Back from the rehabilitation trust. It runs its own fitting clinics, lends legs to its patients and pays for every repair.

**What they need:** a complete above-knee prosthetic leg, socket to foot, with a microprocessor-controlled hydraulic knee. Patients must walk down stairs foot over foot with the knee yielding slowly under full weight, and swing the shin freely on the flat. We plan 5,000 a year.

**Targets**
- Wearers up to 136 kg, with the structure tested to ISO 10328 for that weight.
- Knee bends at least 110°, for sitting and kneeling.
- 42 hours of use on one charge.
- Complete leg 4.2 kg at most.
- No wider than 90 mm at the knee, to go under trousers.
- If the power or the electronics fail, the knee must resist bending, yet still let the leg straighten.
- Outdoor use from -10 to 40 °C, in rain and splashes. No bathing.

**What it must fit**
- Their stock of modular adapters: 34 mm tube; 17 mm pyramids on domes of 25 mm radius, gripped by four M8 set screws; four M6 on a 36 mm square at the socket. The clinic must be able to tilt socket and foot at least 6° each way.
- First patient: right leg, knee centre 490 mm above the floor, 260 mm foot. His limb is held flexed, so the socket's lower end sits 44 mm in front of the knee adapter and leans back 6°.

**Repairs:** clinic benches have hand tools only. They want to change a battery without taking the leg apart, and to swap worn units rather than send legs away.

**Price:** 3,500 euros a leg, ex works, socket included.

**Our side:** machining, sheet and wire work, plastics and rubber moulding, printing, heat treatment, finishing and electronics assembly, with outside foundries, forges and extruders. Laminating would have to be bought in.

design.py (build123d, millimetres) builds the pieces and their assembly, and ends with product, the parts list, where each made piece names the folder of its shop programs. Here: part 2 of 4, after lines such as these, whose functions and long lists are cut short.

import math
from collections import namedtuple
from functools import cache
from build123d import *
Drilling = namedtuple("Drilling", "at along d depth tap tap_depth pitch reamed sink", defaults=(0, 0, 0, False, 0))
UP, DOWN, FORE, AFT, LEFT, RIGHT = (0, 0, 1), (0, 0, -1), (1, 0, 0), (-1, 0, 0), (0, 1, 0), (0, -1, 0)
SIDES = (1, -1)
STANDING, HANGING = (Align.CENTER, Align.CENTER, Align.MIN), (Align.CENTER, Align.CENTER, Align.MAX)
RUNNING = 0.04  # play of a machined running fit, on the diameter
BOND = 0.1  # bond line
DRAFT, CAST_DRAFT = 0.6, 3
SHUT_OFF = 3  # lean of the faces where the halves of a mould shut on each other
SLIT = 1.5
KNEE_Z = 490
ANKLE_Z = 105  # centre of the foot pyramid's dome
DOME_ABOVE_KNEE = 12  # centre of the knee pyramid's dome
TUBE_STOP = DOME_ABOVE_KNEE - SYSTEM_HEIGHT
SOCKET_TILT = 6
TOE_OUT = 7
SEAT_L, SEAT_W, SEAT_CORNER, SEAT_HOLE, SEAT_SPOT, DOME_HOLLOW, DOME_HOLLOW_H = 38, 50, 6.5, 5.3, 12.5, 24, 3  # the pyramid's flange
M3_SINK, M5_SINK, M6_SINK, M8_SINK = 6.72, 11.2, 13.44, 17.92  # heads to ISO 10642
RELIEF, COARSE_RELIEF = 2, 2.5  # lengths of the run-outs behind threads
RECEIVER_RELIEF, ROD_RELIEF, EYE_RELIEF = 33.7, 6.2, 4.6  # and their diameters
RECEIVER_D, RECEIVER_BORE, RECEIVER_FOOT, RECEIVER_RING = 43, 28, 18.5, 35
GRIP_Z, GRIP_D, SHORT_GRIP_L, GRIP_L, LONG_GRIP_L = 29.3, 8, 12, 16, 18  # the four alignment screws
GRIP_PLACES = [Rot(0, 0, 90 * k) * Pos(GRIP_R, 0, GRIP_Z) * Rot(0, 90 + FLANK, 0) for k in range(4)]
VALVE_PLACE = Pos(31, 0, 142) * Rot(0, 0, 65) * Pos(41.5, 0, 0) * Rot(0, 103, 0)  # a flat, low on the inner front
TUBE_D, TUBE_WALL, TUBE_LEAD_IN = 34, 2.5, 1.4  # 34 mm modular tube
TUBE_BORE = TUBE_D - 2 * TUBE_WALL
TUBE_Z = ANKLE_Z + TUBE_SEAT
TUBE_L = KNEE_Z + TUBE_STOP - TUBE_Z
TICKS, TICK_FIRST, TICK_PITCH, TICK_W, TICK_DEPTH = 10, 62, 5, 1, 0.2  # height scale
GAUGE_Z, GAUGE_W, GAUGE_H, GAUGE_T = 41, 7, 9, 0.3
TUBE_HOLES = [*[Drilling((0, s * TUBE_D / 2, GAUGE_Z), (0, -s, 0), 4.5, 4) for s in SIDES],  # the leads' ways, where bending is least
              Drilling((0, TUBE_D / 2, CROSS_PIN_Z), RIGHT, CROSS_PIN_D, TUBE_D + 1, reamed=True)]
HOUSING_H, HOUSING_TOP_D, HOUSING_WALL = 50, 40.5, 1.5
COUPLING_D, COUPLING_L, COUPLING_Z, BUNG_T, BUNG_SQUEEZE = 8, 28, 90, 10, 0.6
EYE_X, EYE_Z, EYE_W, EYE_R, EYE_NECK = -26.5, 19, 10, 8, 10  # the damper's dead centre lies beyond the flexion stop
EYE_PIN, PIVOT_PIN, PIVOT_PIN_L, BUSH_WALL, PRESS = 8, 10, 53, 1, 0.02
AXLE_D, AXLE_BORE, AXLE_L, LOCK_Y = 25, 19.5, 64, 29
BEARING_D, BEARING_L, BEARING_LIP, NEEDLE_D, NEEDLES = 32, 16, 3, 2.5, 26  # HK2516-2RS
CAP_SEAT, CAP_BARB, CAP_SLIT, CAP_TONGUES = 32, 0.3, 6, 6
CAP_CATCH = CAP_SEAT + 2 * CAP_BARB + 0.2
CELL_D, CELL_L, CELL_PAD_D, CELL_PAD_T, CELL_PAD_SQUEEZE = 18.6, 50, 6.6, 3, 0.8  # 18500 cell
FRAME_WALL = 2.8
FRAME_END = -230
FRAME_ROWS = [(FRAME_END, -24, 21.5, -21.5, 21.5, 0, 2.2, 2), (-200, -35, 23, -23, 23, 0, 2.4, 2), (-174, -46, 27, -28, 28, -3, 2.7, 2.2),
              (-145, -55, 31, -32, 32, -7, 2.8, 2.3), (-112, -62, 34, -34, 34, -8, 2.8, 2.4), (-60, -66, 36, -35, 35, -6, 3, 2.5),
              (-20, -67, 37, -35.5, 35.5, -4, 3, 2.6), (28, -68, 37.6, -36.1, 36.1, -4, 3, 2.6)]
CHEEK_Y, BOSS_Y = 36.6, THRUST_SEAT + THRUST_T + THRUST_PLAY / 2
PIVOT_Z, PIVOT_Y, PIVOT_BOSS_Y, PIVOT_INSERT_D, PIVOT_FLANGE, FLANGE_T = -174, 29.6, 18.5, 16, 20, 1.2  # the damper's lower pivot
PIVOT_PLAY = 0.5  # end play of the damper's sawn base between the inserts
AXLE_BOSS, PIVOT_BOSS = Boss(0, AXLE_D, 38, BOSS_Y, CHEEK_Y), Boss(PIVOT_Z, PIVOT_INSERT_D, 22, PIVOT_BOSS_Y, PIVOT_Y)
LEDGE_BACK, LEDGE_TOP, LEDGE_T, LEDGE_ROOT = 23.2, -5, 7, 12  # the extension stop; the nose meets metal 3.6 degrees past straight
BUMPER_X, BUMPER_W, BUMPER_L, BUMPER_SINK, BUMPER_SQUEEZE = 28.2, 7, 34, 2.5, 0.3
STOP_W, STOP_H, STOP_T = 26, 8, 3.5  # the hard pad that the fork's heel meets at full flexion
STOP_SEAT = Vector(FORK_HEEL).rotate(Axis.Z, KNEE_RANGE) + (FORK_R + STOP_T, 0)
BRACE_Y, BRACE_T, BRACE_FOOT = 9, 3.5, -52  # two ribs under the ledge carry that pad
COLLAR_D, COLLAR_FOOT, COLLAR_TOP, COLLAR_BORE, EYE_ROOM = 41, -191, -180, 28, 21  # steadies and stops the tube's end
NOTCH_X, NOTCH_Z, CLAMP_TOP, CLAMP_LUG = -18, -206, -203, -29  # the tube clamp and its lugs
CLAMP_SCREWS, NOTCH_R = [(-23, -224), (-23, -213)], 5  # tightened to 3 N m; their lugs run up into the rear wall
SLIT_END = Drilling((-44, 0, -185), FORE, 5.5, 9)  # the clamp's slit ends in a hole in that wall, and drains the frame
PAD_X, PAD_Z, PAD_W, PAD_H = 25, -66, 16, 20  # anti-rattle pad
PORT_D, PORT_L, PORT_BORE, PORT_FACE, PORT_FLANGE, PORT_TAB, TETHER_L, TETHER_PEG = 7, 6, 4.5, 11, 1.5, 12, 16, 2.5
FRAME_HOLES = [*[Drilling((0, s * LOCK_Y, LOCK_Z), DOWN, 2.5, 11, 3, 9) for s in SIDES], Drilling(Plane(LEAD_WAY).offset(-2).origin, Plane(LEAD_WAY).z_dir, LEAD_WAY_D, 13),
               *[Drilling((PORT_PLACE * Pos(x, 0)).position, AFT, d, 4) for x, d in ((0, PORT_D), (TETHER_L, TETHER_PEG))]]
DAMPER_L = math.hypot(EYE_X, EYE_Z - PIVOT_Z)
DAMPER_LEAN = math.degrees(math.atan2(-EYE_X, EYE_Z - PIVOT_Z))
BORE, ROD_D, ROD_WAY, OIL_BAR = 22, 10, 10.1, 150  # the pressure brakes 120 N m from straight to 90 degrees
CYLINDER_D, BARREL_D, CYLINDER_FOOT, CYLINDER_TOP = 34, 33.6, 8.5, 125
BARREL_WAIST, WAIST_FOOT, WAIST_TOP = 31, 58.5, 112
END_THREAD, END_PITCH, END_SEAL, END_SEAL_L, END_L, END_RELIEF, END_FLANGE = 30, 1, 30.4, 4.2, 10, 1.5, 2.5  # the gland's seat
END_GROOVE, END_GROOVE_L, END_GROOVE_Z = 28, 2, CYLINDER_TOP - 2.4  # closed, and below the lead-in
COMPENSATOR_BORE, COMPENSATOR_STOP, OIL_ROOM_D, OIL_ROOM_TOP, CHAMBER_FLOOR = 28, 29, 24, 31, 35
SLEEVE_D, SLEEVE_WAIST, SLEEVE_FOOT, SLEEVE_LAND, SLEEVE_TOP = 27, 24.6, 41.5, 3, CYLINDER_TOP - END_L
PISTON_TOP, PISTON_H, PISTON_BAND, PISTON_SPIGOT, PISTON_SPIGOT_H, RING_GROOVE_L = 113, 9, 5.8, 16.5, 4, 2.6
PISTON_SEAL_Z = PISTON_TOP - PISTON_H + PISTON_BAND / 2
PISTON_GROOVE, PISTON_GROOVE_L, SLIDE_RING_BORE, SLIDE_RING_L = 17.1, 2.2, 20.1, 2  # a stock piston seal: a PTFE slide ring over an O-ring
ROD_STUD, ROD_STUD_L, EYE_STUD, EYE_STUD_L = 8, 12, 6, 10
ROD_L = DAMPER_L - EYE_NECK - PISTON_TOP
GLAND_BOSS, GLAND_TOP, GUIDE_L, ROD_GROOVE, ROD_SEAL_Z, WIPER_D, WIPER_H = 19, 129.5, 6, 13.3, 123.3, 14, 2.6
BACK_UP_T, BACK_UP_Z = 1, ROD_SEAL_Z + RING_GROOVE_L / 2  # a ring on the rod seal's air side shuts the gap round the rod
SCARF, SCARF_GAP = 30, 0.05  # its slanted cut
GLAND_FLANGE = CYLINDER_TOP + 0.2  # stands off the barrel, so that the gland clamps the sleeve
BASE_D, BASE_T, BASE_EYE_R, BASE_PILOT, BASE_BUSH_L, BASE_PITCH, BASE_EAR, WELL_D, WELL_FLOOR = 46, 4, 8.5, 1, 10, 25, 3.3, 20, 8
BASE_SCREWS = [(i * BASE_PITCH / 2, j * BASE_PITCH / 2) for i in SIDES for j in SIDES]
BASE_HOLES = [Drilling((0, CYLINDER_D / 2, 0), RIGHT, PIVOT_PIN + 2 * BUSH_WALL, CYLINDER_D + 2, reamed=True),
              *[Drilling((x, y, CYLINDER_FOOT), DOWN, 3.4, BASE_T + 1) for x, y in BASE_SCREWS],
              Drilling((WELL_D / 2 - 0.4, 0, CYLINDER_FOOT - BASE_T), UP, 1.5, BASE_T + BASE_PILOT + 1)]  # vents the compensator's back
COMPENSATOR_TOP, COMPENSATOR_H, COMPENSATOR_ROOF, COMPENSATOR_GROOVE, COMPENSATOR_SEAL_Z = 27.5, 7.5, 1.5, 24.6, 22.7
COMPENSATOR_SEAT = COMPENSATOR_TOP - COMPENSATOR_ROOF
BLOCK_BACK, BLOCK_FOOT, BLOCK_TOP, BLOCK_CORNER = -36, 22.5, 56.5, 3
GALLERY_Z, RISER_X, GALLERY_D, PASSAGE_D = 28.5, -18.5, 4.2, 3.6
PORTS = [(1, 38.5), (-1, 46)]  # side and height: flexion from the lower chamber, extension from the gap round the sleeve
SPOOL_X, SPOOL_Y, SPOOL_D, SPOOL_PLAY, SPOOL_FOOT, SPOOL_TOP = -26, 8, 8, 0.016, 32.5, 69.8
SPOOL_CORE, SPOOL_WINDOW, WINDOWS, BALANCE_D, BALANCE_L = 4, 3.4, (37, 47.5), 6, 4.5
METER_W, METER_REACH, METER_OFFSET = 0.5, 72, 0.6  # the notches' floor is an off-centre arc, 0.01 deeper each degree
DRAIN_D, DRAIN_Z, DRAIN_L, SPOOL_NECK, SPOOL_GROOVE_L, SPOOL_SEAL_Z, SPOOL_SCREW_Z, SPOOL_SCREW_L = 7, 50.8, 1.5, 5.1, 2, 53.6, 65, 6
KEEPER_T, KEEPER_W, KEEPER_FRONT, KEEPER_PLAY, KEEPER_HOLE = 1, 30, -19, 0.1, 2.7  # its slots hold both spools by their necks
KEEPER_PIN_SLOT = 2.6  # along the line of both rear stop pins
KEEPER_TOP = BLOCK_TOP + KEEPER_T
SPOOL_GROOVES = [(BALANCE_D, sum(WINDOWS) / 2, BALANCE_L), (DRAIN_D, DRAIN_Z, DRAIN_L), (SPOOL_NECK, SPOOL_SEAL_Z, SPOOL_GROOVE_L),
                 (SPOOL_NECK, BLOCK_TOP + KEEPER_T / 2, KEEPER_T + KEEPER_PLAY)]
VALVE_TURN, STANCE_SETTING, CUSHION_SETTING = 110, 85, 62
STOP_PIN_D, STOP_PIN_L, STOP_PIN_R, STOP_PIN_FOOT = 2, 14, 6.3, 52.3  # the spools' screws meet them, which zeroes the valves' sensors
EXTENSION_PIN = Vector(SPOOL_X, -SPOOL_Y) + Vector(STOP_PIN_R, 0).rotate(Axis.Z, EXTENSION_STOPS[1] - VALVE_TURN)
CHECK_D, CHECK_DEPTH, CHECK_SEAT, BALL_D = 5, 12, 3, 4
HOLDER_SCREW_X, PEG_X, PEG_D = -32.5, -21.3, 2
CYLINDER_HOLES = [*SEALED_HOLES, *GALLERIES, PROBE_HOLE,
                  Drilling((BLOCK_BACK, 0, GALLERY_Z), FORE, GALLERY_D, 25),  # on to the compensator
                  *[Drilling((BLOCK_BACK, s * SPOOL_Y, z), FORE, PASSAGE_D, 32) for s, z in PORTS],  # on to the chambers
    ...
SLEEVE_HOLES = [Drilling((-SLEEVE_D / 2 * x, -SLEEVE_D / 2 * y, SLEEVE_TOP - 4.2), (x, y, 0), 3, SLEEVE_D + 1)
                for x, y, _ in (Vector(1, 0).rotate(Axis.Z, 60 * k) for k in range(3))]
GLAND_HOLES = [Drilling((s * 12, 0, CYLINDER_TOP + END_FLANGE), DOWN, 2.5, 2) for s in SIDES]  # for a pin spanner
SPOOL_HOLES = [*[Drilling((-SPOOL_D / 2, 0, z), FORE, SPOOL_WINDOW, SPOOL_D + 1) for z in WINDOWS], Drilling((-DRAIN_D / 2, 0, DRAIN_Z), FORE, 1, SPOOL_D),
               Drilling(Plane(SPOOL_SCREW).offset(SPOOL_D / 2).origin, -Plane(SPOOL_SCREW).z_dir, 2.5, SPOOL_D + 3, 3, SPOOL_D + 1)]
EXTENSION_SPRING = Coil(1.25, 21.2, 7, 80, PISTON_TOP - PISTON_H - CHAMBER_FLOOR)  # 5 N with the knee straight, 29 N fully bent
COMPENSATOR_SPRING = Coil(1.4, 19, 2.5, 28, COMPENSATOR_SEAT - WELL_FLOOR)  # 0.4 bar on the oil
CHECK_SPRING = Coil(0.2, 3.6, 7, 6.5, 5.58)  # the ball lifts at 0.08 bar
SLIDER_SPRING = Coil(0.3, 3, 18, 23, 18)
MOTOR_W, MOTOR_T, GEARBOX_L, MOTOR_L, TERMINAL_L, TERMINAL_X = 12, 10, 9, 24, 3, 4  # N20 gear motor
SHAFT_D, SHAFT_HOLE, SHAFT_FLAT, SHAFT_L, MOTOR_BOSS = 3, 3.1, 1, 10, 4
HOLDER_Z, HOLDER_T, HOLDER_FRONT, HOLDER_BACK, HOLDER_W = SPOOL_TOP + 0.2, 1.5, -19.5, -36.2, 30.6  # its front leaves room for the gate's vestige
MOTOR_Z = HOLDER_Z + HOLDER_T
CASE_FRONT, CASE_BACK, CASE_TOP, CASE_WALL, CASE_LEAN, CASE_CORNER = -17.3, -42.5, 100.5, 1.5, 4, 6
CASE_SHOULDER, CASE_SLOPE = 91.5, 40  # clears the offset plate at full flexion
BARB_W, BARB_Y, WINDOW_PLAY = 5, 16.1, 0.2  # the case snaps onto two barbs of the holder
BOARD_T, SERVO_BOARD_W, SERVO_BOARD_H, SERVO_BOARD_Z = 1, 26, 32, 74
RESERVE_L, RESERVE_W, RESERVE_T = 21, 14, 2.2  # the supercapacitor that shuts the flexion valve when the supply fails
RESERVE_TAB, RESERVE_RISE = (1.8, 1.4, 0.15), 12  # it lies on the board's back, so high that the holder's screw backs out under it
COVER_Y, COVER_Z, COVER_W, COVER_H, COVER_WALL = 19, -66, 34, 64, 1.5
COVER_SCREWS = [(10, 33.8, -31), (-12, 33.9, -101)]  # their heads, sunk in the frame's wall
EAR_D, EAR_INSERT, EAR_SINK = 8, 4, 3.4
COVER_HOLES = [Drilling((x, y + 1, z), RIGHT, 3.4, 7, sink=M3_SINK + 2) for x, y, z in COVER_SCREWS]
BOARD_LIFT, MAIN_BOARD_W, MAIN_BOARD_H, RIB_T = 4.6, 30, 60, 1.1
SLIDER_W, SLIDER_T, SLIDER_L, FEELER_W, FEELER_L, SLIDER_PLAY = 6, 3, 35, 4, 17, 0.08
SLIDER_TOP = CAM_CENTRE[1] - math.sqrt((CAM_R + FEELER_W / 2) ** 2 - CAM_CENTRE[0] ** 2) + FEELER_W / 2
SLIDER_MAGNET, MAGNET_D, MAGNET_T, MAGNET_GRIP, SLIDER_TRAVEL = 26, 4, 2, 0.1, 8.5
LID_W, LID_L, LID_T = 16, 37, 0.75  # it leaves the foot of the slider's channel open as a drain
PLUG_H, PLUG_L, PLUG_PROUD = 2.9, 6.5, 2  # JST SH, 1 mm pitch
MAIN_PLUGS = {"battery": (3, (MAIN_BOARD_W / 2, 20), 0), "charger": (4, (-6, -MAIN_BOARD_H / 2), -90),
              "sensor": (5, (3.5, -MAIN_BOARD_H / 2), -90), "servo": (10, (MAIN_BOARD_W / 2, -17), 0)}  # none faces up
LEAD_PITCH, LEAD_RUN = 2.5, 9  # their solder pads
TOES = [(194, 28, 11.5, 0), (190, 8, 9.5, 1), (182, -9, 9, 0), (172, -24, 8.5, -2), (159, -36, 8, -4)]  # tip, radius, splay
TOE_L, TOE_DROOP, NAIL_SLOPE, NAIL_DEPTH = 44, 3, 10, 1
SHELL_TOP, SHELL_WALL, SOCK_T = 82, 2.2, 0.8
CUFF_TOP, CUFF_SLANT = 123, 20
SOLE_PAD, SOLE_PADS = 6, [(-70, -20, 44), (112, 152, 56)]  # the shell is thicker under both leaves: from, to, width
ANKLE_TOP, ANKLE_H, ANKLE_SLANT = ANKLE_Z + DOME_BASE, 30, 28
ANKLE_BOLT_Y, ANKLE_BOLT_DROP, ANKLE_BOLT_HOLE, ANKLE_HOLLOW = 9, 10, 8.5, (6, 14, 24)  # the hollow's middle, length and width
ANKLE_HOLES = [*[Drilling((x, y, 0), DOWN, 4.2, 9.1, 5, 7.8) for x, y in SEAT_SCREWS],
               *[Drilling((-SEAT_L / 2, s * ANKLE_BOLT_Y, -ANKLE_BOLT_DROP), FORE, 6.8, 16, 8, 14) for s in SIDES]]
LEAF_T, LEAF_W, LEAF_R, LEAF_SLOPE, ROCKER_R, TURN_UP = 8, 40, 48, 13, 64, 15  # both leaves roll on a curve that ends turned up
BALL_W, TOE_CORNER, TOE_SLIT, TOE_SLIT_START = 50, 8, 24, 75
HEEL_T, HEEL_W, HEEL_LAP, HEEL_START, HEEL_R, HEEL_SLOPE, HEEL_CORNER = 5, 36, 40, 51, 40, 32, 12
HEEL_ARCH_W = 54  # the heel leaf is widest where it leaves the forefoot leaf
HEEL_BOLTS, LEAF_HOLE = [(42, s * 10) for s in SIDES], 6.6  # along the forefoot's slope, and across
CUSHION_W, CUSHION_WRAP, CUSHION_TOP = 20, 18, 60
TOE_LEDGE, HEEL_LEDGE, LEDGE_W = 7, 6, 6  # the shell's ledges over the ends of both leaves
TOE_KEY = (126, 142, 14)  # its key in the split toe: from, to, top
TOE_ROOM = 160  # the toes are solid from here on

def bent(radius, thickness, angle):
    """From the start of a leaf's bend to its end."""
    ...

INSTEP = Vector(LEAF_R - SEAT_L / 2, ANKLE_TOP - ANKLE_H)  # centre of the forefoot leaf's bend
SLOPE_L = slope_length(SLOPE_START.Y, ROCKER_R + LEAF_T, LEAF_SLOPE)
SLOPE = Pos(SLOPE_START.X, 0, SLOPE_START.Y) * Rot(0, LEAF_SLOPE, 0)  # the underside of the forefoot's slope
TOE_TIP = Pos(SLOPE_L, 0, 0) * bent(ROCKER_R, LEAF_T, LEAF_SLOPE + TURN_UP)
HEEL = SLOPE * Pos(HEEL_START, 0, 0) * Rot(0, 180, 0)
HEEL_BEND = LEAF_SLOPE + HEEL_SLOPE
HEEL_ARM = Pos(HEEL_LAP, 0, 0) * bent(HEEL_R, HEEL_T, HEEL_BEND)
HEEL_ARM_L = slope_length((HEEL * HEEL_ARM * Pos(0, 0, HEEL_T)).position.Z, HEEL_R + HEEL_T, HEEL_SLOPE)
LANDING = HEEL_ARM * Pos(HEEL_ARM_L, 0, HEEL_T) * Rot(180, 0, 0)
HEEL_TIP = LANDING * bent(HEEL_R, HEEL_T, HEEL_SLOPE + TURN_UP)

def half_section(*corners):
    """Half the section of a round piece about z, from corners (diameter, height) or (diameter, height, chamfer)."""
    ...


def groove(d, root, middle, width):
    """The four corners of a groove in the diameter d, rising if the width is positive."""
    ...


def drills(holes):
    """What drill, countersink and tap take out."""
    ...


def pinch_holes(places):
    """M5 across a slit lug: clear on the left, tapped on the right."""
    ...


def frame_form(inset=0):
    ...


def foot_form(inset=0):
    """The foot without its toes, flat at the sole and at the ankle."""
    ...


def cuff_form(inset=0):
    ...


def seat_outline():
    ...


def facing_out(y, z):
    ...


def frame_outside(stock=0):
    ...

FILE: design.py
def frame_hollow():
    """The inside as cast, round the bosses of both axes, the braced ledge of both stops, and the tube's clamp and collar."""
    front = FRAME_ROWS[-1][2]
    with BuildPart() as hollow:
        add(frame_form(FRAME_WALL))
        split(bisect_by=Plane.XY.offset(CLAMP_TOP))
        with BuildSketch(Plane.XY.offset(COLLAR_FOOT)):
            Circle(COLLAR_D / 2)
            with Locations((NOTCH_X + 4, 0)):
                Rectangle(2 * COLLAR_D, 2 * COLLAR_D, align=(Align.MIN, Align.CENTER))
        extrude(amount=COLLAR_TOP - COLLAR_FOOT, mode=Mode.SUBTRACT)
        for boss in (AXLE_BOSS, PIVOT_BOSS):
            with Locations(*facing_out(boss.inner, boss.z)):
                Cone(boss.d / 2, boss.d / 2 + 2, boss.outer - boss.inner, align=STANDING, mode=Mode.SUBTRACT)
        with BuildSketch(Plane.XZ):
            Polygon((LEDGE_BACK, LEDGE_TOP), (LEDGE_BACK, LEDGE_TOP - LEDGE_T), (front, LEDGE_TOP - LEDGE_ROOT), (front, LEDGE_TOP), align=None)
        extrude(amount=CHEEK_Y, both=True, mode=Mode.SUBTRACT)
        with BuildSketch(*[Plane.XZ.offset(s * BRACE_Y) for s in SIDES]):
            Polygon((LEDGE_BACK, LEDGE_TOP - LEDGE_T), *[(STOP_SEAT.X, STOP_SEAT.Y + s * STOP_H / 2) for s in SIDES], (front, BRACE_FOOT), (front, LEDGE_TOP - LEDGE_T), align=None)
        extrude(amount=BRACE_T / 2, both=True, mode=Mode.SUBTRACT)
        with Locations((0, 0, FRAME_END)):
            Cylinder(COLLAR_BORE / 2, PIVOT_Z - FRAME_END, align=STANDING)
        with Locations((0, 0, TUBE_STOP - 1)):
            Box(EYE_ROOM, 2 * PIVOT_BOSS_Y, PIVOT_Z - TUBE_STOP, align=STANDING)  # room for the damper's eye
    return hollow.part


def make_frame():
    end = AXLE_L / 2
    with BuildPart() as frame:
        add(frame_outside())
        add(frame_hollow(), mode=Mode.SUBTRACT)
        for boss in (AXLE_BOSS, PIVOT_BOSS):
            with Locations(Plane.XZ), Locations((0, boss.z)):
                Hole(boss.bore / 2)
        for side in facing_out(0, 0):  # the caps' seats
            revolve(side * half_section((0, end - 0.4), (AXLE_D, end - 0.4), (AXLE_D + 0.8, end), (CAP_CATCH, end), (CAP_CATCH, end + RELIEF), (CAP_SEAT, end + RELIEF),
                                        (CAP_SEAT, CHEEK_Y - 0.5), (CAP_SEAT + 1, CHEEK_Y), (0, CHEEK_Y)), Axis.Y, mode=Mode.SUBTRACT)
        revolve(half_section((0, FRAME_END), (TUBE_D + 1, FRAME_END), (TUBE_D, FRAME_END + 0.5), (TUBE_D, TUBE_STOP), (0, TUBE_STOP)), mode=Mode.SUBTRACT)
        with BuildSketch(Plane.XY.offset(LEDGE_TOP)), Locations((BUMPER_X, 0)):
            SlotOverall(BUMPER_L, BUMPER_W, rotation=90)
        extrude(amount=-BUMPER_SINK, mode=Mode.SUBTRACT)
        for front, top in ((0, CLAMP_TOP), (CLAMP_LUG, SLIT_END.at[2])):  # the slit leaves the collar whole
            with Locations((front, 0, FRAME_END)):
                Box(COLLAR_D, SLIT, top - FRAME_END, align=(Align.MAX, Align.CENTER, Align.MIN), mode=Mode.SUBTRACT)
        for cutter in drills([*FRAME_HOLES, *COVER_HOLES, *pinch_holes(CLAMP_SCREWS), SLIT_END]):
            add(cutter, mode=Mode.SUBTRACT)
    return frame.part


def pad_blank():
    with BuildPart() as blank:
        with BuildSketch(Plane.YZ.offset(PAD_X)), Locations((0, PAD_Z)):
            RectangleRounded(PAD_W, PAD_H, 3)
        extrude(amount=12, taper=-5)
    return blank.part


def make_anti_rattle_pad():
    with BuildPart() as pad:
        add(pad_blank())
        add(frame_form(FRAME_WALL + BOND), mode=Mode.INTERSECT)
    return pad.part


def make_pivot_insert():
    d, inner, outer = PIVOT_INSERT_D + PRESS, (CYLINDER_D + PIVOT_PLAY) / 2, PIVOT_Y + FLANGE_T
    with BuildPart() as insert:
        revolve(half_section((PIVOT_PIN, inner, 0.3), (d, inner, 0.5), (d, PIVOT_Y), (PIVOT_FLANGE, PIVOT_Y), (PIVOT_FLANGE, outer, 0.5), (PIVOT_PIN, outer, (M6_SINK - PIVOT_PIN) / 2)))
    return insert.part


def pivot_pin_holes():
    return [Drilling((0, 0, s * PIVOT_PIN_L / 2), (0, 0, -s), 5, 12, 6, 10) for s in SIDES]


def make_pivot_pin():
    with BuildPart() as pin:
        Cylinder((PIVOT_PIN - RUNNING) / 2, PIVOT_PIN_L)
        chamfer(pin.edges().filter_by(GeomType.CIRCLE), 0.5)
        add(drills(pivot_pin_holes()), mode=Mode.SUBTRACT)
    return pin.part


def make_sensor_tube():
    with BuildPart() as tube:
        revolve(half_section((TUBE_BORE, 0, TUBE_LEAD_IN), (TUBE_D, 0), (TUBE_D, TUBE_L), (TUBE_BORE, TUBE_L)))
        with Locations(*[(TUBE_D / 2, 0, TICK_FIRST + k * TICK_PITCH) for k in range(TICKS)]):
            Box(2 * TICK_DEPTH, TUBE_D, TICK_W, mode=Mode.SUBTRACT)
        add(drills(TUBE_HOLES), mode=Mode.SUBTRACT)
    return tube.part


def make_tube_bung():
    with BuildPart() as bung:
        Cylinder((TUBE_BORE + BUNG_SQUEEZE) / 2, BUNG_T, align=STANDING)
        Hole((COUPLING_D - BUNG_SQUEEZE) / 2)
    return bung.part


def make_sensor_housing():
    lip = TUBE_D + 2 * BOND
    with BuildPart() as housing:
        revolve(half_section((RECEIVER_D - 2 * HOUSING_WALL, 0), (RECEIVER_D, 0), (HOUSING_TOP_D, HOUSING_H, 1.2), (lip, HOUSING_H),
                             (lip + 0.06, HOUSING_H - 1.8), (HOUSING_TOP_D - 2 * HOUSING_WALL, HOUSING_H - 2.2)))
    return housing.part


def make_strain_gauge():
    with BuildPart() as gauge:
        Cylinder(TUBE_D / 2 + GAUGE_T, GAUGE_H)
        Hole(TUBE_D / 2 + 0.02)
        Box(TUBE_D, GAUGE_W, GAUGE_H, align=(Align.MIN, Align.CENTER, Align.CENTER), mode=Mode.INTERSECT)
    return gauge.part


# ---------------------------------------------------------------- Damper

def cylinder_section():
    with BuildSketch() as sketch:
        Rectangle(-BLOCK_BACK, CYLINDER_D, align=(Align.MAX, Align.CENTER))
        fillet(sketch.vertices().group_by(Axis.X)[0], BLOCK_CORNER)
        Circle(CYLINDER_D / 2)
        with Locations(*BASE_SCREWS[:2]):
            Circle(BASE_EAR)
        fillet(sketch.vertices().filter_by(lambda corner: corner.X > 1 and abs(corner.Y) > 1), 1.5)
    return sketch.sketch


def make_cylinder():
    thread_top, run_out = CYLINDER_TOP - END_SEAL_L, SLEEVE_TOP - END_RELIEF
    with BuildPart() as cylinder:
        extrude(Plane.XY.offset(CYLINDER_FOOT) * cylinder_section(), BLOCK_TOP - CYLINDER_FOOT)
        revolve(half_section((BASE_D, CYLINDER_FOOT), (2 * BASE_D, CYLINDER_FOOT), (2 * BASE_D, BLOCK_FOOT), (BASE_D, BLOCK_FOOT)), mode=Mode.SUBTRACT)
        revolve(half_section((0, BLOCK_TOP), (BARREL_D, BLOCK_TOP), (BARREL_D, WAIST_FOOT), (BARREL_WAIST, WAIST_FOOT + 3),
                             (BARREL_WAIST, WAIST_TOP - 3), (BARREL_D, WAIST_TOP), (BARREL_D, CYLINDER_TOP), (0, CYLINDER_TOP)))
        revolve(half_section((0, CYLINDER_TOP), (END_SEAL + 0.6, CYLINDER_TOP), (END_SEAL, CYLINDER_TOP - 0.6), (END_SEAL, thread_top), (END_THREAD, thread_top),
                             (END_THREAD, SLEEVE_TOP), (END_SEAL, SLEEVE_TOP), (END_SEAL, run_out), (SLEEVE_D, run_out, 0.3), (SLEEVE_D, SLEEVE_FOOT),
                             (BORE, SLEEVE_FOOT), (BORE, CHAMBER_FLOOR), (0, CHAMBER_FLOOR)), mode=Mode.SUBTRACT)
        revolve(half_section((0, CYLINDER_FOOT), (COMPENSATOR_BORE + 0.6, CYLINDER_FOOT), (COMPENSATOR_BORE, CYLINDER_FOOT + 0.5), (COMPENSATOR_BORE, COMPENSATOR_STOP),
                             (OIL_ROOM_D, COMPENSATOR_STOP), (OIL_ROOM_D, OIL_ROOM_TOP), (0, OIL_ROOM_TOP)), mode=Mode.SUBTRACT)
        for cutter in drills(CYLINDER_HOLES):
            add(cutter, mode=Mode.SUBTRACT)
    return cylinder.part


def make_sleeve():
    land = SLEEVE_D - 0.03
    with BuildPart() as sleeve:
        revolve(half_section((BORE, SLEEVE_FOOT), (land, SLEEVE_FOOT, 0.5), (land, SLEEVE_FOOT + SLEEVE_LAND - 1), (SLEEVE_WAIST, SLEEVE_FOOT + SLEEVE_LAND),
                             (SLEEVE_WAIST, SLEEVE_TOP - SLEEVE_LAND - 1.2), (land, SLEEVE_TOP - SLEEVE_LAND), (land, SLEEVE_TOP, 0.3), (BORE, SLEEVE_TOP, 0.8)))
        add(drills(SLEEVE_HOLES), mode=Mode.SUBTRACT)
    return sleeve.part

def make_gland():
    bush, way, flange, land = ROD_D + 2 * BUSH_WALL, ROD_WAY, BARREL_D, END_SEAL - RUNNING
    low, high = END_GROOVE_Z - END_GROOVE_L / 2, END_GROOVE_Z + END_GROOVE_L / 2
    with BuildPart() as gland:
        revolve(half_section((bush, SLEEVE_TOP, 0.4), (END_THREAD, SLEEVE_TOP, 0.7), (END_THREAD, low), (END_GROOVE, low), (END_GROOVE, high), (land, high),
                             (land, GLAND_FLANGE), (flange, GLAND_FLANGE), (flange, CYLINDER_TOP + END_FLANGE, 1), (GLAND_BOSS, CYLINDER_TOP + END_FLANGE),
                             (GLAND_BOSS, GLAND_TOP, 0.8), (WIPER_D, GLAND_TOP, 0.3), (WIPER_D, GLAND_TOP - WIPER_H), (way, GLAND_TOP - WIPER_H),
                             *groove(way, ROD_GROOVE, ROD_SEAL_Z + BACK_UP_T / 2, -RING_GROOVE_L - BACK_UP_T), (way, SLEEVE_TOP + GUIDE_L), (bush, SLEEVE_TOP + GUIDE_L)))
        add(drills(GLAND_HOLES), mode=Mode.SUBTRACT)
    return gland.part


def base_cap_blank():
    pilot, top = COMPENSATOR_BORE - RUNNING, CYLINDER_FOOT + BASE_PILOT
    with BuildPart() as blank:
        revolve(half_section((0, -BASE_EYE_R), (BASE_D, -BASE_EYE_R), (BASE_D, CYLINDER_FOOT), (pilot, CYLINDER_FOOT), (pilot, top, 0.2), (WELL_D, top), (WELL_D, WELL_FLOOR), (0, WELL_FLOOR)))
    return blank.part


def base_section():
    """Seen from the side: the plate, and the eye under it."""
    with BuildSketch() as sketch:
        with Locations((0, CYLINDER_FOOT - BASE_T)):
            Rectangle(CYLINDER_D, BASE_T + BASE_PILOT + 0.5, align=(Align.CENTER, Align.MIN))
        Rectangle(2 * BASE_EYE_R, CYLINDER_FOOT, align=(Align.CENTER, Align.MIN))
        fillet(sketch.vertices().group_by(Axis.Y)[1].sort_by(Axis.X)[1:3], 1)
        Circle(BASE_EYE_R)
    return sketch.sketch


def make_base_cap():
    with BuildPart() as cap:
        extrude(Plane.XZ * base_section(), CYLINDER_D / 2, both=True)
        add(base_cap_blank(), mode=Mode.INTERSECT)
        add(drills(BASE_HOLES), mode=Mode.SUBTRACT)
    return cap.part


def make_piston():
    d, foot = BORE - 0.08, PISTON_TOP - PISTON_H
    with BuildPart() as piston:
        revolve(half_section((ROD_STUD, foot - PISTON_SPIGOT_H), (PISTON_SPIGOT, foot - PISTON_SPIGOT_H, 1), (PISTON_SPIGOT, foot), (d, foot, 0.4),
                             *groove(d, PISTON_GROOVE, PISTON_SEAL_Z, PISTON_GROOVE_L), (d, foot + PISTON_BAND, 0.4), (PISTON_SPIGOT, foot + PISTON_BAND),
                             (PISTON_SPIGOT, PISTON_TOP, 0.4), (ROD_STUD, PISTON_TOP)))
    return piston.part


def make_piston_rod():
    d, root = ROD_D - RUNNING, ROD_RELIEF
    with BuildPart() as rod:
        revolve(half_section((0, -ROD_STUD_L), (ROD_STUD, -ROD_STUD_L, 0.8), (ROD_STUD, -COARSE_RELIEF), (root, -COARSE_RELIEF), (root, 0), (d, 0), (d, ROD_L, 0.5), (0, ROD_L)))
        add(drills(rod_holes()), mode=Mode.SUBTRACT)
    return rod.part


def rod_holes():
    return [Drilling((0, 0, ROD_L), DOWN, 5, EYE_STUD_L + 4, EYE_STUD, EYE_STUD_L + 2)]


def rod_eye_blank():
    root, end = EYE_RELIEF, -EYE_NECK - EYE_STUD_L
    with BuildPart() as blank:
        Sphere(EYE_R)
        revolve(half_section((0, end), (EYE_STUD, end, 0.7), (EYE_STUD, -EYE_NECK - RELIEF), (root, -EYE_NECK - RELIEF), (root, -EYE_NECK), (ROD_D - 0.4, -EYE_NECK), (ROD_D - 0.4, 0), (0, 0)))
    return blank.part


def make_rod_eye():
    with BuildPart() as eye:
        add(rod_eye_blank())
        Box(4 * EYE_R, EYE_W, 8 * EYE_R, mode=Mode.INTERSECT)
        with Locations(Plane.XZ):
            Hole(EYE_PIN / 2 + BUSH_WALL)
    return eye.part


def make_compensator_piston():
    d, foot, seat = COMPENSATOR_BORE - 0.08, COMPENSATOR_TOP - COMPENSATOR_H, COMPENSATOR_SEAT
    with BuildPart() as piston:
        revolve(half_section((0, seat), (WELL_D, seat), (WELL_D, foot), (d, foot, 0.4), *groove(d, COMPENSATOR_GROOVE, COMPENSATOR_SEAL_Z, RING_GROOVE_L),
                             (d, COMPENSATOR_TOP, 0.4), (0, COMPENSATOR_TOP)))
    return piston.part


def spool_blank():
    d = SPOOL_D - SPOOL_PLAY
    with BuildPart() as blank:
        revolve(half_section((0, SPOOL_FOOT), (d, SPOOL_FOOT, 0.4), *[corner for sizes in SPOOL_GROOVES for corner in groove(d, *sizes)], (d, SPOOL_TOP, 0.3), (0, SPOOL_TOP)))
        add(drills([Drilling((0, 0, SPOOL_TOP), DOWN, SHAFT_HOLE, SHAFT_L - 1), Drilling((0, 0, SPOOL_FOOT), UP, SPOOL_CORE, DRAIN_Z - SPOOL_FOOT)]), mode=Mode.SUBTRACT)
    return blank.part


def meter_centre():
    """The centre of the arc that is a metering notch's floor."""
    return Vector(0, -METER_OFFSET).rotate(Axis.Z, -METER_REACH)


def make_valve_spool():
    with BuildSketch() as notch:
        Rectangle(SPOOL_D, SPOOL_D, align=(Align.MIN, Align.MAX))
        with Locations(meter_centre()):
            Circle((SPOOL_D - SPOOL_PLAY) / 2, mode=Mode.SUBTRACT)
    with BuildPart() as spool:
        add(spool_blank())
        add(drills(SPOOL_HOLES), mode=Mode.SUBTRACT)
        with BuildSketch(*[Plane.XY.offset(z) for z in WINDOWS]), PolarLocations(0, 2):
            add(notch.sketch)
        extrude(amount=METER_W / 2, both=True, mode=Mode.SUBTRACT)
    return spool.part


def make_spool_keeper():
    slot = SPOOL_NECK + 3 * KEEPER_PLAY
    with BuildPart() as keeper:
        with BuildSketch():
            with Locations((BLOCK_BACK, 0)):
                RectangleRounded(KEEPER_FRONT - BLOCK_BACK, KEEPER_W, 2, align=(Align.MIN, Align.CENTER))
            with Locations(*[(SPOOL_X - slot / 2, s * SPOOL_Y) for s in SIDES]):
                SlotOverall(KEEPER_W, slot, align=(Align.MIN, Align.CENTER), mode=Mode.SUBTRACT)
            with Locations(*[(SPOOL_X - STOP_PIN_R, s * SPOOL_Y) for s in SIDES]):
                SlotOverall(KEEPER_PIN_SLOT, STOP_PIN_D + 2 * KEEPER_PLAY, rotation=90, mode=Mode.SUBTRACT)
            with Locations((EXTENSION_PIN.X - STOP_PIN_D / 2 - 3 * KEEPER_PLAY, -SPOOL_Y)):  # one arm ends short of the third pin
                Rectangle(SPOOL_D, SPOOL_D, align=(Align.MIN, Align.MAX), mode=Mode.SUBTRACT)
            with Locations((PEG_X, 0)):
                Circle((PEG_D + KEEPER_PLAY) / 2, mode=Mode.SUBTRACT)
            with Locations((HOLDER_SCREW_X, 0), (SPOOL_X, 0)):
                Circle(KEEPER_HOLE / 2, mode=Mode.SUBTRACT)
        extrude(amount=KEEPER_T)
    return keeper.part


def coil_spring(coil):
    with BuildPart() as spring:
        Cylinder(coil.outer / 2, coil.fitted, align=STANDING)
        Hole(coil.outer / 2 - coil.wire)
    return spring.part


def make_extension_spring():
    return coil_spring(EXTENSION_SPRING)


def make_compensator_spring():
    return coil_spring(COMPENSATOR_SPRING)


def make_check_spring():
    return coil_spring(CHECK_SPRING)


def make_slider_spring():
    return coil_spring(SLIDER_SPRING)


# ---------------------------------------------------------------- Servo unit and electronics

def make_sensor_holder():
    deck, legs = Plane.XY.offset(HOLDER_Z), HOLDER_Z - KEEPER_TOP
    with BuildPart() as holder:
        with BuildSketch(deck), Locations(((HOLDER_FRONT + HOLDER_BACK) / 2, 0)):
            RectangleRounded(HOLDER_FRONT - HOLDER_BACK, HOLDER_W, 2)
        extrude(amount=HOLDER_T)
        with BuildSketch(Plane.YZ.offset(SPOOL_X)):
            Polygon((-BARB_Y, HOLDER_Z), (BARB_Y, HOLDER_Z), (HOLDER_W / 2, MOTOR_Z), (-HOLDER_W / 2, MOTOR_Z), align=None)
        extrude(amount=BARB_W / 2, both=True)
        with BuildSketch(deck):  # screw boss and three feet
            with Locations((HOLDER_SCREW_X, 0)):
                Circle(2.9)
            with Locations((PEG_X, 0)):
                Circle(1.6)
            with Locations(*[(HOLDER_BACK + 2, s * 12.8) for s in SIDES]):
                Rectangle(1.8, 3)
        extrude(amount=-legs, taper=DRAFT)
        with Locations((PEG_X, 0, KEEPER_TOP)):
            Cone(PEG_D / 2 - 0.1, PEG_D / 2, KEEPER_T - KEEPER_PLAY, align=HANGING)
        with BuildSketch(deck.offset(HOLDER_T)):  # a wall for the board, and a rib that keeps both motors from turning
            with Locations((HOLDER_BACK + 0.65, 0)):
                Rectangle(1.3, SERVO_BOARD_W - 2)
            with Locations((SPOOL_X + MOTOR_T / 2 + 0.7, 0)):
                Rectangle(1.3, SERVO_BOARD_W)
        extrude(amount=6, taper=DRAFT)
        with Locations(deck), Locations(*[(SPOOL_X, s * SPOOL_Y) for s in SIDES]):
            Hole(MOTOR_BOSS / 2 + 0.1)
        with Locations((HOLDER_SCREW_X, 0, BLOCK_TOP)):
            Cone(1.55, 1.4, MOTOR_Z - BLOCK_TOP, align=STANDING, mode=Mode.SUBTRACT)
    return holder.part


def case_outline(z, inset):
    inset += (z - BLOCK_TOP) * math.tan(math.radians(DRAFT))
    back = CASE_BACK + (min(z, CASE_SHOULDER) - BLOCK_TOP) * math.tan(math.radians(CASE_LEAN)) + max(z - CASE_SHOULDER, 0) * math.tan(math.radians(CASE_SLOPE))
    with BuildSketch(Plane.XY.offset(z)) as sketch:
        with Locations(((CASE_FRONT + back) / 2, 0)):
            Rectangle(CASE_FRONT - back - 2 * inset, CYLINDER_D - 2 * inset)
        fillet(sketch.vertices().group_by(Axis.X)[0], CASE_CORNER - inset)
        fillet(sketch.vertices().group_by(Axis.X)[-1], 3.5 - inset)
    return sketch.sketch


def case_window(side):
    with BuildPart() as window:
        with BuildSketch(Plane((SPOOL_X, side * HOLDER_W / 2, HOLDER_Z + HOLDER_T / 2), x_dir=FORE, z_dir=(0, side, 0))):
            Rectangle(BARB_W + 2 * WINDOW_PLAY, HOLDER_T + 2 * WINDOW_PLAY)
        extrude(amount=20, taper=-1)
    return window.part


def case_blank():
    with BuildPart() as hollow:
        loft([case_outline(z, CASE_WALL) for z in (BLOCK_TOP, CASE_SHOULDER, CASE_TOP - CASE_WALL)], ruled=True)
        fillet(hollow.edges().group_by(Axis.Z)[-1], CASE_WALL / 2)
    with BuildPart() as case:
        loft([case_outline(z, 0) for z in (BLOCK_TOP, CASE_SHOULDER, CASE_TOP)], ruled=True)
        fillet(case.edges().group_by(Axis.Z)[-1], 1.5)
        add(hollow.part, mode=Mode.SUBTRACT)
    return case.part


def make_servo_case():
    with BuildPart() as case:
        add(case_blank())
        add([case_window(side) for side in SIDES], mode=Mode.SUBTRACT)
    return case.part


def make_servo_board():
    with BuildPart() as board:
        Box(SERVO_BOARD_W, SERVO_BOARD_H, BOARD_T, align=STANDING)
    return board.part


def make_main_board():
    with BuildPart() as board:
        Box(MAIN_BOARD_W, MAIN_BOARD_H, BOARD_T, align=STANDING)
    return board.part


COVER_PLACE = Plane((0, COVER_Y, COVER_Z), x_dir=AFT, z_dir=LEFT).location
COVER_EARS = [(-x, z - COVER_Z) for x, _, z in COVER_SCREWS]
SLIDER_FOOT = SLIDER_TOP - COVER_Z - SLIDER_L


def cover_outside():
    with BuildPart() as outside:
        with BuildSketch():
            RectangleRounded(COVER_W, COVER_H, 2.5)
        extrude(amount=16, taper=-1)
        fillet(outside.edges().group_by(Axis.Z)[0], 1.5 * COVER_WALL)
        with Locations(*COVER_EARS):
            Cone(EAR_D / 2 - 0.2, EAR_D / 2 + 0.1, 16, align=STANDING)
    return outside.part


def slider_channel(wall, top):
    """The way of the slider and its spring, or the outside of its walls."""
    with BuildSketch() as sketch:
        for width, foot, end in ((SLIDER_SPRING.outer, SLIDER_FOOT - SLIDER_SPRING.fitted, SLIDER_FOOT), (SLIDER_W, SLIDER_FOOT - SLIDER_TRAVEL, top)):
            with Locations((0, foot - wall)):
                Rectangle(width + 2 * (SLIDER_PLAY + wall), end - foot + wall, align=(Align.CENTER, Align.MIN))
    return sketch.sketch


def plug_notch(poles, mouth, facing):
    """A plug's way through the cover's wall, open toward the rim."""
    width, flare = poles + 2.6, 16 * math.tan(math.radians(SHUT_OFF))
    with BuildSketch(Plane(Pos(*mouth, BOARD_LIFT) * Rot(0, 0, facing) * Plane.YZ.location)) as sketch:
        Polygon((-width / 2, 0), (width / 2, 0), (width / 2 + flare, 16), (-width / 2 - flare, 16), align=None)
    return sketch.sketch


def cover_tray():
    """The slider runs in a channel on its outside, so that no water follows it to the board."""
    floor, shoulder = Plane.XY.offset(COVER_WALL), COVER_H / 2 - COVER_WALL
    with BuildPart() as hollow:
        with BuildSketch(floor):
            RectangleRounded(COVER_W - 2 * COVER_WALL, COVER_H - 2 * COVER_WALL, 1)
        extrude(amount=16, taper=-1)
        with BuildSketch(floor) as ribs:  # the channel's back and a rib carry the board
            add(slider_channel(RIB_T, shoulder + COVER_WALL / 2))
            fillet(ribs.vertices().group_by(Axis.Y)[1].sort_by(Axis.X)[1:3], 1)
            with Locations((0, 8 - COVER_H / 2)):
                Rectangle(COVER_W - COVER_WALL, RIB_T)
        extrude(amount=BOARD_LIFT - COVER_WALL, taper=DRAFT, mode=Mode.SUBTRACT)
        fillet(hollow.edges().group_by(Axis.Z)[0], COVER_WALL / 2)
    with BuildPart() as cover:
        add(cover_outside())
        add(hollow.part, mode=Mode.SUBTRACT)
        with BuildSketch():
            add(slider_channel(0, shoulder))
            with Locations((0, shoulder)):
                Rectangle(FEELER_W + 2 * SLIDER_PLAY, 4 * COVER_WALL)
        extrude(amount=SLIDER_T + 2 * SLIDER_PLAY, taper=DRAFT, mode=Mode.SUBTRACT)
        with Locations(floor), Locations(*COVER_EARS):
            Cone(EAR_INSERT / 2 - 0.1, EAR_INSERT / 2 + 0.06, 16, align=STANDING, mode=Mode.SUBTRACT)
        for plug in MAIN_PLUGS.values():
            extrude(plug_notch(*plug), 4, mode=Mode.SUBTRACT)
    return cover.part


def make_electronics_cover():
    with BuildPart() as cover:
        add(cover_tray())
        add(COVER_PLACE.inverse() * frame_form(FRAME_WALL + BOND), mode=Mode.INTERSECT)  # the rim follows the frame's wall
    return cover.part


def make_slider_lid():
    with BuildPart() as lid:
        with BuildSketch():
            RectangleRounded(LID_W, LID_L, 2)
        extrude(amount=LID_T)
    return lid.part


def make_angle_slider():
    with BuildPart() as slider:
        with BuildSketch():
            Rectangle(SLIDER_W, SLIDER_L - FEELER_L, align=(Align.CENTER, Align.MIN))
            Rectangle(FEELER_W, SLIDER_L - FEELER_W / 2, align=(Align.CENTER, Align.MIN))
            with Locations((0, SLIDER_L - FEELER_W / 2)):
                Circle(FEELER_W / 2)
        extrude(amount=SLIDER_T)
        with Locations((0, SLIDER_L - SLIDER_MAGNET, SLIDER_T)):
            Hole((MAGNET_D - MAGNET_GRIP) / 2, MAGNET_T)
    return slider.part


# ---------------------------------------------------------------- Foot

def ankle_section():
    with BuildSketch() as sketch:
        add(seat_outline())
        with Locations((ANKLE_HOLLOW[0], 0)):
            RectangleRounded(*ANKLE_HOLLOW[1:], 4, mode=Mode.SUBTRACT)
    return sketch.sketch


def make_ankle_block():
    with BuildPart() as block:
        extrude(ankle_section(), -ANKLE_H - 1)
        split(bisect_by=Plane(Pos(-SEAT_L / 2, 0, -ANKLE_H) * Rot(0, -ANKLE_SLANT, 0)))
        for cutter in drills(ANKLE_HOLES):
            add(cutter, mode=Mode.SUBTRACT)
    return block.part


def leaf_bend(place, width, thickness, radius, angle):
    """A leaf's bend, which starts along the place's x and turns up toward its z."""
    with BuildPart() as bend:
        with BuildSketch(Plane.YZ):
            Rectangle(width, thickness, align=(Align.CENTER, Align.MIN))
        revolve(axis=Axis((0, 0, radius + thickness), RIGHT), revolution_arc=angle)
    return place * bend.part


def tip_corners(leaf, tip, width, thickness):
    return [leaf.edges().sort_by_distance((tip * Pos(0, s * width / 2, thickness / 2)).position)[0] for s in SIDES]


def make_forefoot_leaf():
    back = Rot(0, 0, 180)
    with BuildPart() as leaf:
        with BuildSketch():
            Polygon((0, 0), (SLOPE_L, 0), (SLOPE_L, BALL_W / 2), (0, LEAF_W / 2), align=None)
            mirror(about=Plane.XZ)
        extrude(amount=LEAF_T)
        add(leaf_bend(back, LEAF_W, LEAF_T, LEAF_R, 90 - LEAF_SLOPE))
        add(leaf_bend(Pos(SLOPE_L, 0, 0), BALL_W, LEAF_T, ROCKER_R, LEAF_SLOPE + TURN_UP))
        with BuildSketch(Plane(back * bent(LEAF_R, LEAF_T, 90 - LEAF_SLOPE))):  # its holes lie near the free end, where it is hardly bent
            Rectangle(ANKLE_H, LEAF_W, align=(Align.MIN, Align.CENTER))
            with Locations(*[(ANKLE_H - ANKLE_BOLT_DROP, s * ANKLE_BOLT_Y) for s in SIDES]):
                Circle(ANKLE_BOLT_HOLE / 2, mode=Mode.SUBTRACT)
        extrude(amount=LEAF_T)
        fillet(tip_corners(leaf, TOE_TIP, BALL_W, LEAF_T), TOE_CORNER)
        with BuildSketch(), Locations((TOE_SLIT_START, 0)):  # split toe
            SlotOverall(2 * SLOPE_L, TOE_SLIT, align=(Align.MIN, Align.CENTER))
        extrude(amount=3 * LEAF_T, mode=Mode.SUBTRACT)
        with Locations(*HEEL_BOLTS):
            Hole(LEAF_HOLE / 2, LEAF_T)
    return leaf.part


def make_heel_leaf():
    with BuildPart() as leaf:
        add(leaf_bend(Pos(HEEL_LAP, 0, 0), HEEL_ARCH_W, HEEL_T, HEEL_R, HEEL_BEND))
        for plane, length, start, end in ((Plane.XY, HEEL_LAP, HEEL_W, HEEL_ARCH_W), (Plane(HEEL_ARM), HEEL_ARM_L, HEEL_ARCH_W, HEEL_W)):
            with BuildSketch(plane):
                Polygon((0, -start / 2), (length, -end / 2), (length, end / 2), (0, start / 2), align=None)
            extrude(amount=HEEL_T)
        add(leaf_bend(LANDING, HEEL_W, HEEL_T, HEEL_R, HEEL_SLOPE + TURN_UP))
        fillet(tip_corners(leaf, HEEL_TIP, HEEL_W, HEEL_T), HEEL_CORNER)
        with Locations(*[(HEEL_START - x, y) for x, y in HEEL_BOLTS]):
            Hole(LEAF_HOLE / 2, HEEL_T)
    return leaf.part


def make_heel_cushion():
    """A wedge that fills the gap between the two leaves."""
    on_heel = [HEEL_ARM, *[LANDING * bent(HEEL_R, HEEL_T, CUSHION_WRAP * k / 2) * Pos(0, 0, HEEL_T) for k in range(3)]]
    front, *curve = [((HEEL * place).position.X, (HEEL * place).position.Z) for place in on_heel]
    with BuildPart() as cushion:
        with BuildSketch():
            with BuildLine():
                ThreePointArc(*curve)
                Polyline(curve[-1], (curve[0][0], CUSHION_TOP), (front[0], CUSHION_TOP), front, curve[0])
            make_face()
            with Locations(INSTEP):
                Circle(LEAF_R + LEAF_T, mode=Mode.SUBTRACT)
        extrude(amount=CUSHION_W, dir=UP)
    return cushion.part


def foot_outside():
    with BuildPart() as foot:
        add(foot_form())
        for x, y, r, splay in TOES:
            toe = Plane(Pos(x, y, r + 1) * Rot(0, 0, splay) * Rot(0, TOE_DROOP, 0) * Rot(-90, 0, 0))
            with BuildSketch(toe):
                SlotOverall(TOE_L + r, 2 * r, align=(Align.MAX, Align.CENTER))
                split(bisect_by=Plane.ZX)
            revolve(axis=Axis(toe.origin, toe.x_dir))
            with Locations(toe.location * Rot(90, 0, 0) * Pos(-r, 0, 0) * Rot(0, NAIL_SLOPE, 0) * Pos(0, 0, r - NAIL_DEPTH)):
                Cylinder(0.8 * r, 2 * NAIL_DEPTH, align=STANDING, mode=Mode.SUBTRACT)  # the nail
    return foot.part


def foot_room(inset=0):
    """The hollow of the shell, with its opening at the ankle, its pads and key, and notched ribs for the ends of both leaves."""
    gap, lift = SOCK_T + 0.1 - inset, SOCK_T + 0.6 - inset
    toe, heel = SLOPE * TOE_TIP * Pos(0, 0, LEAF_T), HEEL * HEEL_TIP * Pos(0, 0, HEEL_T)
    key = (*TOE_KEY[:2], TOE_SLIT - 2 * (SOCK_T + 0.1), TOE_KEY[2])
    with BuildPart() as room:
        add(cuff_form(inset))
        split(bisect_by=Plane.XY.offset(SHELL_TOP - SHELL_WALL - inset))
        add(foot_form(SHELL_WALL + inset))
        split(bisect_by=Plane.YZ.offset(TOE_ROOM - inset), keep=Keep.BOTTOM)
        for start, end, width, top in (*[(*pad, SOLE_PAD) for pad in SOLE_PADS], key):
            with Locations(((start + end) / 2, 0)):
                Box(end - start + 2 * inset, width + 2 * inset, top + inset, align=STANDING, mode=Mode.SUBTRACT)
        for end, ledge, y, rise in ((toe, TOE_LEDGE, TOE_SLIT / 2 + 4, 45), (heel, HEEL_LEDGE, LEDGE_W / 3, 12)):
            with BuildSketch(*[Plane(end * Pos(0, s * y, 0) * Plane.XZ.location) for s in SIDES]):
                Polygon((gap, lift), (gap, -20), (40, -20), (40, rise + inset), (-ledge - inset, 4 + inset), (-ledge - inset, lift), align=None)
            extrude(amount=LEDGE_W / 2 + inset, both=True, mode=Mode.SUBTRACT)
    return room.part


def make_foot_shell():
    with BuildPart() as shell:
        add(foot_outside())
        add(foot_room(), mode=Mode.SUBTRACT)
    return shell.part


def make_sock():
    with BuildPart() as sock:
        add(foot_room())
        add(foot_room(SOCK_T), mode=Mode.SUBTRACT)
        split(bisect_by=Plane(Pos(0, 0, CUFF_TOP) * Rot(0, CUFF_SLANT, 0)), keep=Keep.BOTTOM)
    return sock.part


# ---------------------------------------------------------------- Bought parts

KEY_SIZE = {3: 2, 5: 3, 6: 4, 8: 5}
CAP_KEY_SIZE = {2.5: 2, 3: 2.5, 5: 4}
SET_KEY_SIZE = {3: 1.5, 5: 2.5, 8: 4}


def tip_chamfer(d):
    return min(0.12 * d, 0.6)


def screw(d, length, head, key, key_depth):
    """A socket screw from the corners of its head."""
    with BuildPart() as part:
        revolve(half_section((0, -length), (d, -length, tip_chamfer(d)), *head, (0, head[-1][1])))
        with BuildSketch(Plane.XY.offset(head[-1][1])):
            RegularPolygon(key / 2, 6, major_radius=False)
        extrude(amount=-key_depth, mode=Mode.SUBTRACT)
    return part.part


def make_set_screw(d, length):
    return screw(d, length, [(d, 0)], SET_KEY_SIZE[d], min(0.39 * length, 0.6 * d))


def make_cap_screw(d, length, head):
    return screw(d, length, [(d, 0), (head, 0), (head, d, 0.08 * d)], CAP_KEY_SIZE[d], 0.55 * d)


def make_countersunk_screw(length, d=6, head=M6_SINK):
    return screw(d, length, [(d, (d - head) / 2), (head, 0)], KEY_SIZE[d], 0.43 * d)


def make_button_screw(d, length):
    return screw(d, length, [(d * across, d * height) for across, height in ((1, 0), (1.75, 0), (1.75, 0.08), (1.58, 0.22), (1.23, 0.4), (0.8, 0.55))], KEY_SIZE[d], d / 3)


def make_nut():
    with BuildPart() as nut:
        with BuildSketch():
            RegularPolygon(5, 6, major_radius=False)
        extrude(amount=5.2)
        revolve(half_section((6, 0), (11.6, 0, 0.7), (11.6, 5.2, 0.7), (6, 5.2)), mode=Mode.INTERSECT)
        revolve(half_section((6, 5.2), (9.4, 5.2), (8, 7), (6, 7)))  # the locking collar
    return nut.part


def make_ring(bore, d, length, edge=0.2):
    """A bush, washer or ring magnet; without a bore, a pin or disc."""
    with BuildPart() as ring:
        revolve(half_section((bore, 0), (d, 0, edge), (d, length, edge), (bore, length)))
    return ring.part


def make_insert():
    with BuildPart() as insert:
        Cylinder(EAR_INSERT / 2, 4, align=HANGING)
        Hole(1.5)
    return insert.part


def make_o_ring(bore, cord):
    with BuildPart() as ring:
        Torus((bore + cord) / 2, cord / 2)
    return ring.part


def make_back_up_ring():
    with BuildPart() as ring:
        Cylinder(ROD_GROOVE / 2, BACK_UP_T, align=STANDING)
        Hole(ROD_D / 2)
        with Locations(Pos(ROD_D / 2, 0, BACK_UP_T / 2) * Rot(SCARF, 0, 0)):
            Box(ROD_D / 2, ROD_D / 2, SCARF_GAP, mode=Mode.SUBTRACT)
    return ring.part


def make_wiper():
    with BuildPart() as wiper:
        revolve(half_section((ROD_D + 1, 0), (WIPER_D, 0, 0.4), (WIPER_D, WIPER_H), (ROD_D + 2, WIPER_H), (ROD_D + 0.6, WIPER_H + 1), (ROD_D - RUNNING, WIPER_H + 1)))
    return wiper.part


def make_ball():
    with BuildPart() as ball:
        Sphere(BALL_D / 2)
    return ball.part


def make_bearing_cup():
    with BuildPart() as cup:
        Cylinder(BEARING_D / 2, BEARING_L)
        fillet(cup.edges().filter_by(GeomType.CIRCLE), 0.8)
        Cylinder(AXLE_D / 2 + NEEDLE_D, BEARING_L - 2 * BEARING_LIP, mode=Mode.SUBTRACT)
        Hole(AXLE_D / 2)  # the seals' lips
    return cup.part


def make_bearing_needles():
    middle = (AXLE_D + NEEDLE_D) / 2
    with BuildPart() as needles:
        Cylinder(middle + 0.6, BEARING_L - 2 * BEARING_LIP - 0.2)  # the cage
        Hole(middle - 0.5)
        with PolarLocations(middle, NEEDLES):
            Cylinder(NEEDLE_D / 2 - 0.01, BEARING_L - 2 * BEARING_LIP - 1.6)
    return needles.part

def make_gear_motor():
    with BuildPart() as motor:
        Box(MOTOR_W, MOTOR_T, 1.5, align=HANGING)  # front plate
        with Locations((0, 0, 1 - GEARBOX_L)):
            Box(MOTOR_W, MOTOR_T, 1, align=HANGING)
        with Locations(*[(s * (MOTOR_W / 2 - 1.1), s * (1.1 - MOTOR_T / 2), -0.5) for s in SIDES]):
            Cylinder(1, GEARBOX_L - 1, align=HANGING)  # posts between the plates
        with Locations((-1.8, -1.8, 0.8 - GEARBOX_L)):
            Cylinder(2.9, 3.2, align=STANDING)  # a middle gear
        Cylinder(MOTOR_BOSS / 2, 0.8, align=STANDING)
        Cylinder(SHAFT_D / 2 + 0.03, 4, mode=Mode.SUBTRACT)
        with Locations(*[(s * 4.5, 0) for s in SIDES]):
            Cylinder(0.8, 4, mode=Mode.SUBTRACT)
        with BuildSketch(Plane.XY.offset(-GEARBOX_L)):
            Circle(MOTOR_W / 2)
            Rectangle(MOTOR_W + 1, MOTOR_T, mode=Mode.INTERSECT)
        extrude(amount=GEARBOX_L - MOTOR_L)
        with Locations((0, 0, -MOTOR_L)):
            Cylinder(2.5, 1, align=HANGING)  # rear bearing
        with Locations(*[(s * TERMINAL_X, 0, -MOTOR_L) for s in SIDES]):
            Box(0.4, 1.8, TERMINAL_L, align=HANGING)
    return motor.part


def make_motor_shaft():
    with BuildPart() as shaft:
        with Locations((0, 0, -GEARBOX_L / 2)):
            Cylinder(SHAFT_D / 2, SHAFT_L + GEARBOX_L / 2, align=STANDING)
        with Locations((0, SHAFT_FLAT, 1)):
            Box(SHAFT_D, SHAFT_D, SHAFT_L, align=(Align.CENTER, Align.MIN, Align.MIN), mode=Mode.SUBTRACT)
        with BuildSketch(Plane.XY.offset(-GEARBOX_L / 2)):
            Circle(3.3)
            with PolarLocations(3.5, 22):
                Rectangle(0.9, 0.5)  # teeth of the last gear
        extrude(amount=2.8)
    return shaft.part


def make_reserve_capacitor():
    with BuildPart() as capacitor:
        with BuildSketch():
            RectangleRounded(RESERVE_L, RESERVE_W, 1)
        extrude(amount=RESERVE_T)
        with Locations(((RESERVE_L + RESERVE_TAB[0]) / 2, 0)), GridLocations(0, LEAD_PITCH, 1, 3):  # plus, the tap between its two cells, minus
            Box(*RESERVE_TAB, align=STANDING)
    return capacitor.part


def make_charging_socket():
    with BuildPart() as socket:
        revolve(half_section((0, -PORT_L), (PORT_D - 0.05, -PORT_L, 0.3), (PORT_D - 0.05, 0), (PORT_FACE - 1, 0), (PORT_FACE - 1, PORT_FLANGE, 0.3), (PORT_BORE, PORT_FLANGE),
                             (PORT_BORE, 1 - PORT_L), (0, 1 - PORT_L)))
        with Locations((0, 0, 1 - PORT_L)), PolarLocations(1.1, 4):
            Cylinder(0.3, 3.3, align=STANDING)
    return socket.part


def make_plug(poles):
    """A side-entry board socket with its keyed plug in it; the lead leaves along x."""
    with BuildPart() as plug:
        Box(PLUG_L - PLUG_PROUD, poles + 2, PLUG_H, align=(Align.MAX, Align.CENTER, Align.MIN))
        with Locations((0, 0, PLUG_H / 2)):
            Box(PLUG_PROUD, poles + 1, PLUG_H - 0.3, align=(Align.MIN, Align.CENTER, Align.CENTER))
    return plug.part


# ---------------------------------------------------------------- Places

FOOT = Rot(0, 0, -TOE_OUT)
ANKLE = FOOT * Pos(0, 0, ANKLE_Z)
TUBE = FOOT * Pos(0, 0, TUBE_Z)
KNEE = Pos(0, 0, KNEE_Z)
DOME = KNEE * Pos(0, 0, DOME_ABOVE_KNEE)
THIGH = DOME * Rot(0, -SOCKET_TILT, 0)
PIVOT = KNEE * Pos(0, 0, PIVOT_Z)
DAMPER = PIVOT * Rot(0, -DAMPER_LEAN, 0)
EYE = DAMPER * Pos(0, 0, DAMPER_L)
COVER = KNEE * COVER_PLACE
MAIN_BOARD = COVER * Pos(0, 0, BOARD_LIFT)
SLIDER = COVER * Pos(0, SLIDER_FOOT, SLIDER_PLAY)
SLIDER_SEAT = SLIDER * Pos(0, -SLIDER_SPRING.fitted, SLIDER_T / 2) * Rot(-90, 0, 0)
SERVO_BOARD = DAMPER * Plane((HOLDER_BACK, 0, SERVO_BOARD_Z), x_dir=RIGHT, z_dir=AFT).location
SERVO_PLUG = SERVO_BOARD * Pos(0, -SERVO_BOARD_H / 2, BOARD_T) * Rot(0, 0, -90)
PLUGS = {name: MAIN_BOARD * Pos(*at, BOARD_T) * Rot(0, 0, way) for name, (_, at, way) in MAIN_PLUGS.items()}
ACROSS = [Rot(-90, 0, 0), Rot(0, 0, 180) * Rot(-90, 0, 0)]  # z to the left, z to the right
CELL_PLUG = KNEE * Plane((6.1, CELL_L / 2, -1), x_dir=DOWN, z_dir=LEFT).location  # behind the left axis cap
VALVES = [DAMPER * Pos(SPOOL_X, s * SPOOL_Y, 0) for s in SIDES]  # flexion, extension
SPOOLS = [VALVES[0] * Rot(0, 0, STANCE_SETTING), VALVES[1] * Rot(0, 0, 180)]
MOTOR = Plane((0, 0, MOTOR_Z), x_dir=RIGHT, z_dir=DOWN).location
SUCTION = THIGH * VALVE_PLACE
CHECKS = [DAMPER * Pos(RISER_X, 0, z) * across for (_, z), across in zip(PORTS, ACROSS)]


def mouth(hole):
    """A place at a hole's mouth, facing out."""
    return Plane(hole.at, z_dir=-Vector(hole.along)).location


def grip(k, tilt, length):
    """The place, in its receiver, of the alignment screw whose tip bears on flank k of the pyramid."""
    flank, axis = Plane(GRIP_PLACES[k]), Plane(Rot(0, -tilt, 0) * GRIP_PLACES[k])
    square = min(axis.z_dir.dot(flank.z_dir), 1)
    rim = (GRIP_D / 2 - tip_chamfer(GRIP_D)) * math.sqrt(1 - square ** 2)
    return GRIP_PLACES[k] * Pos(0, 0, length + ((flank.origin - axis.origin).dot(flank.z_dir) + rim) / square)
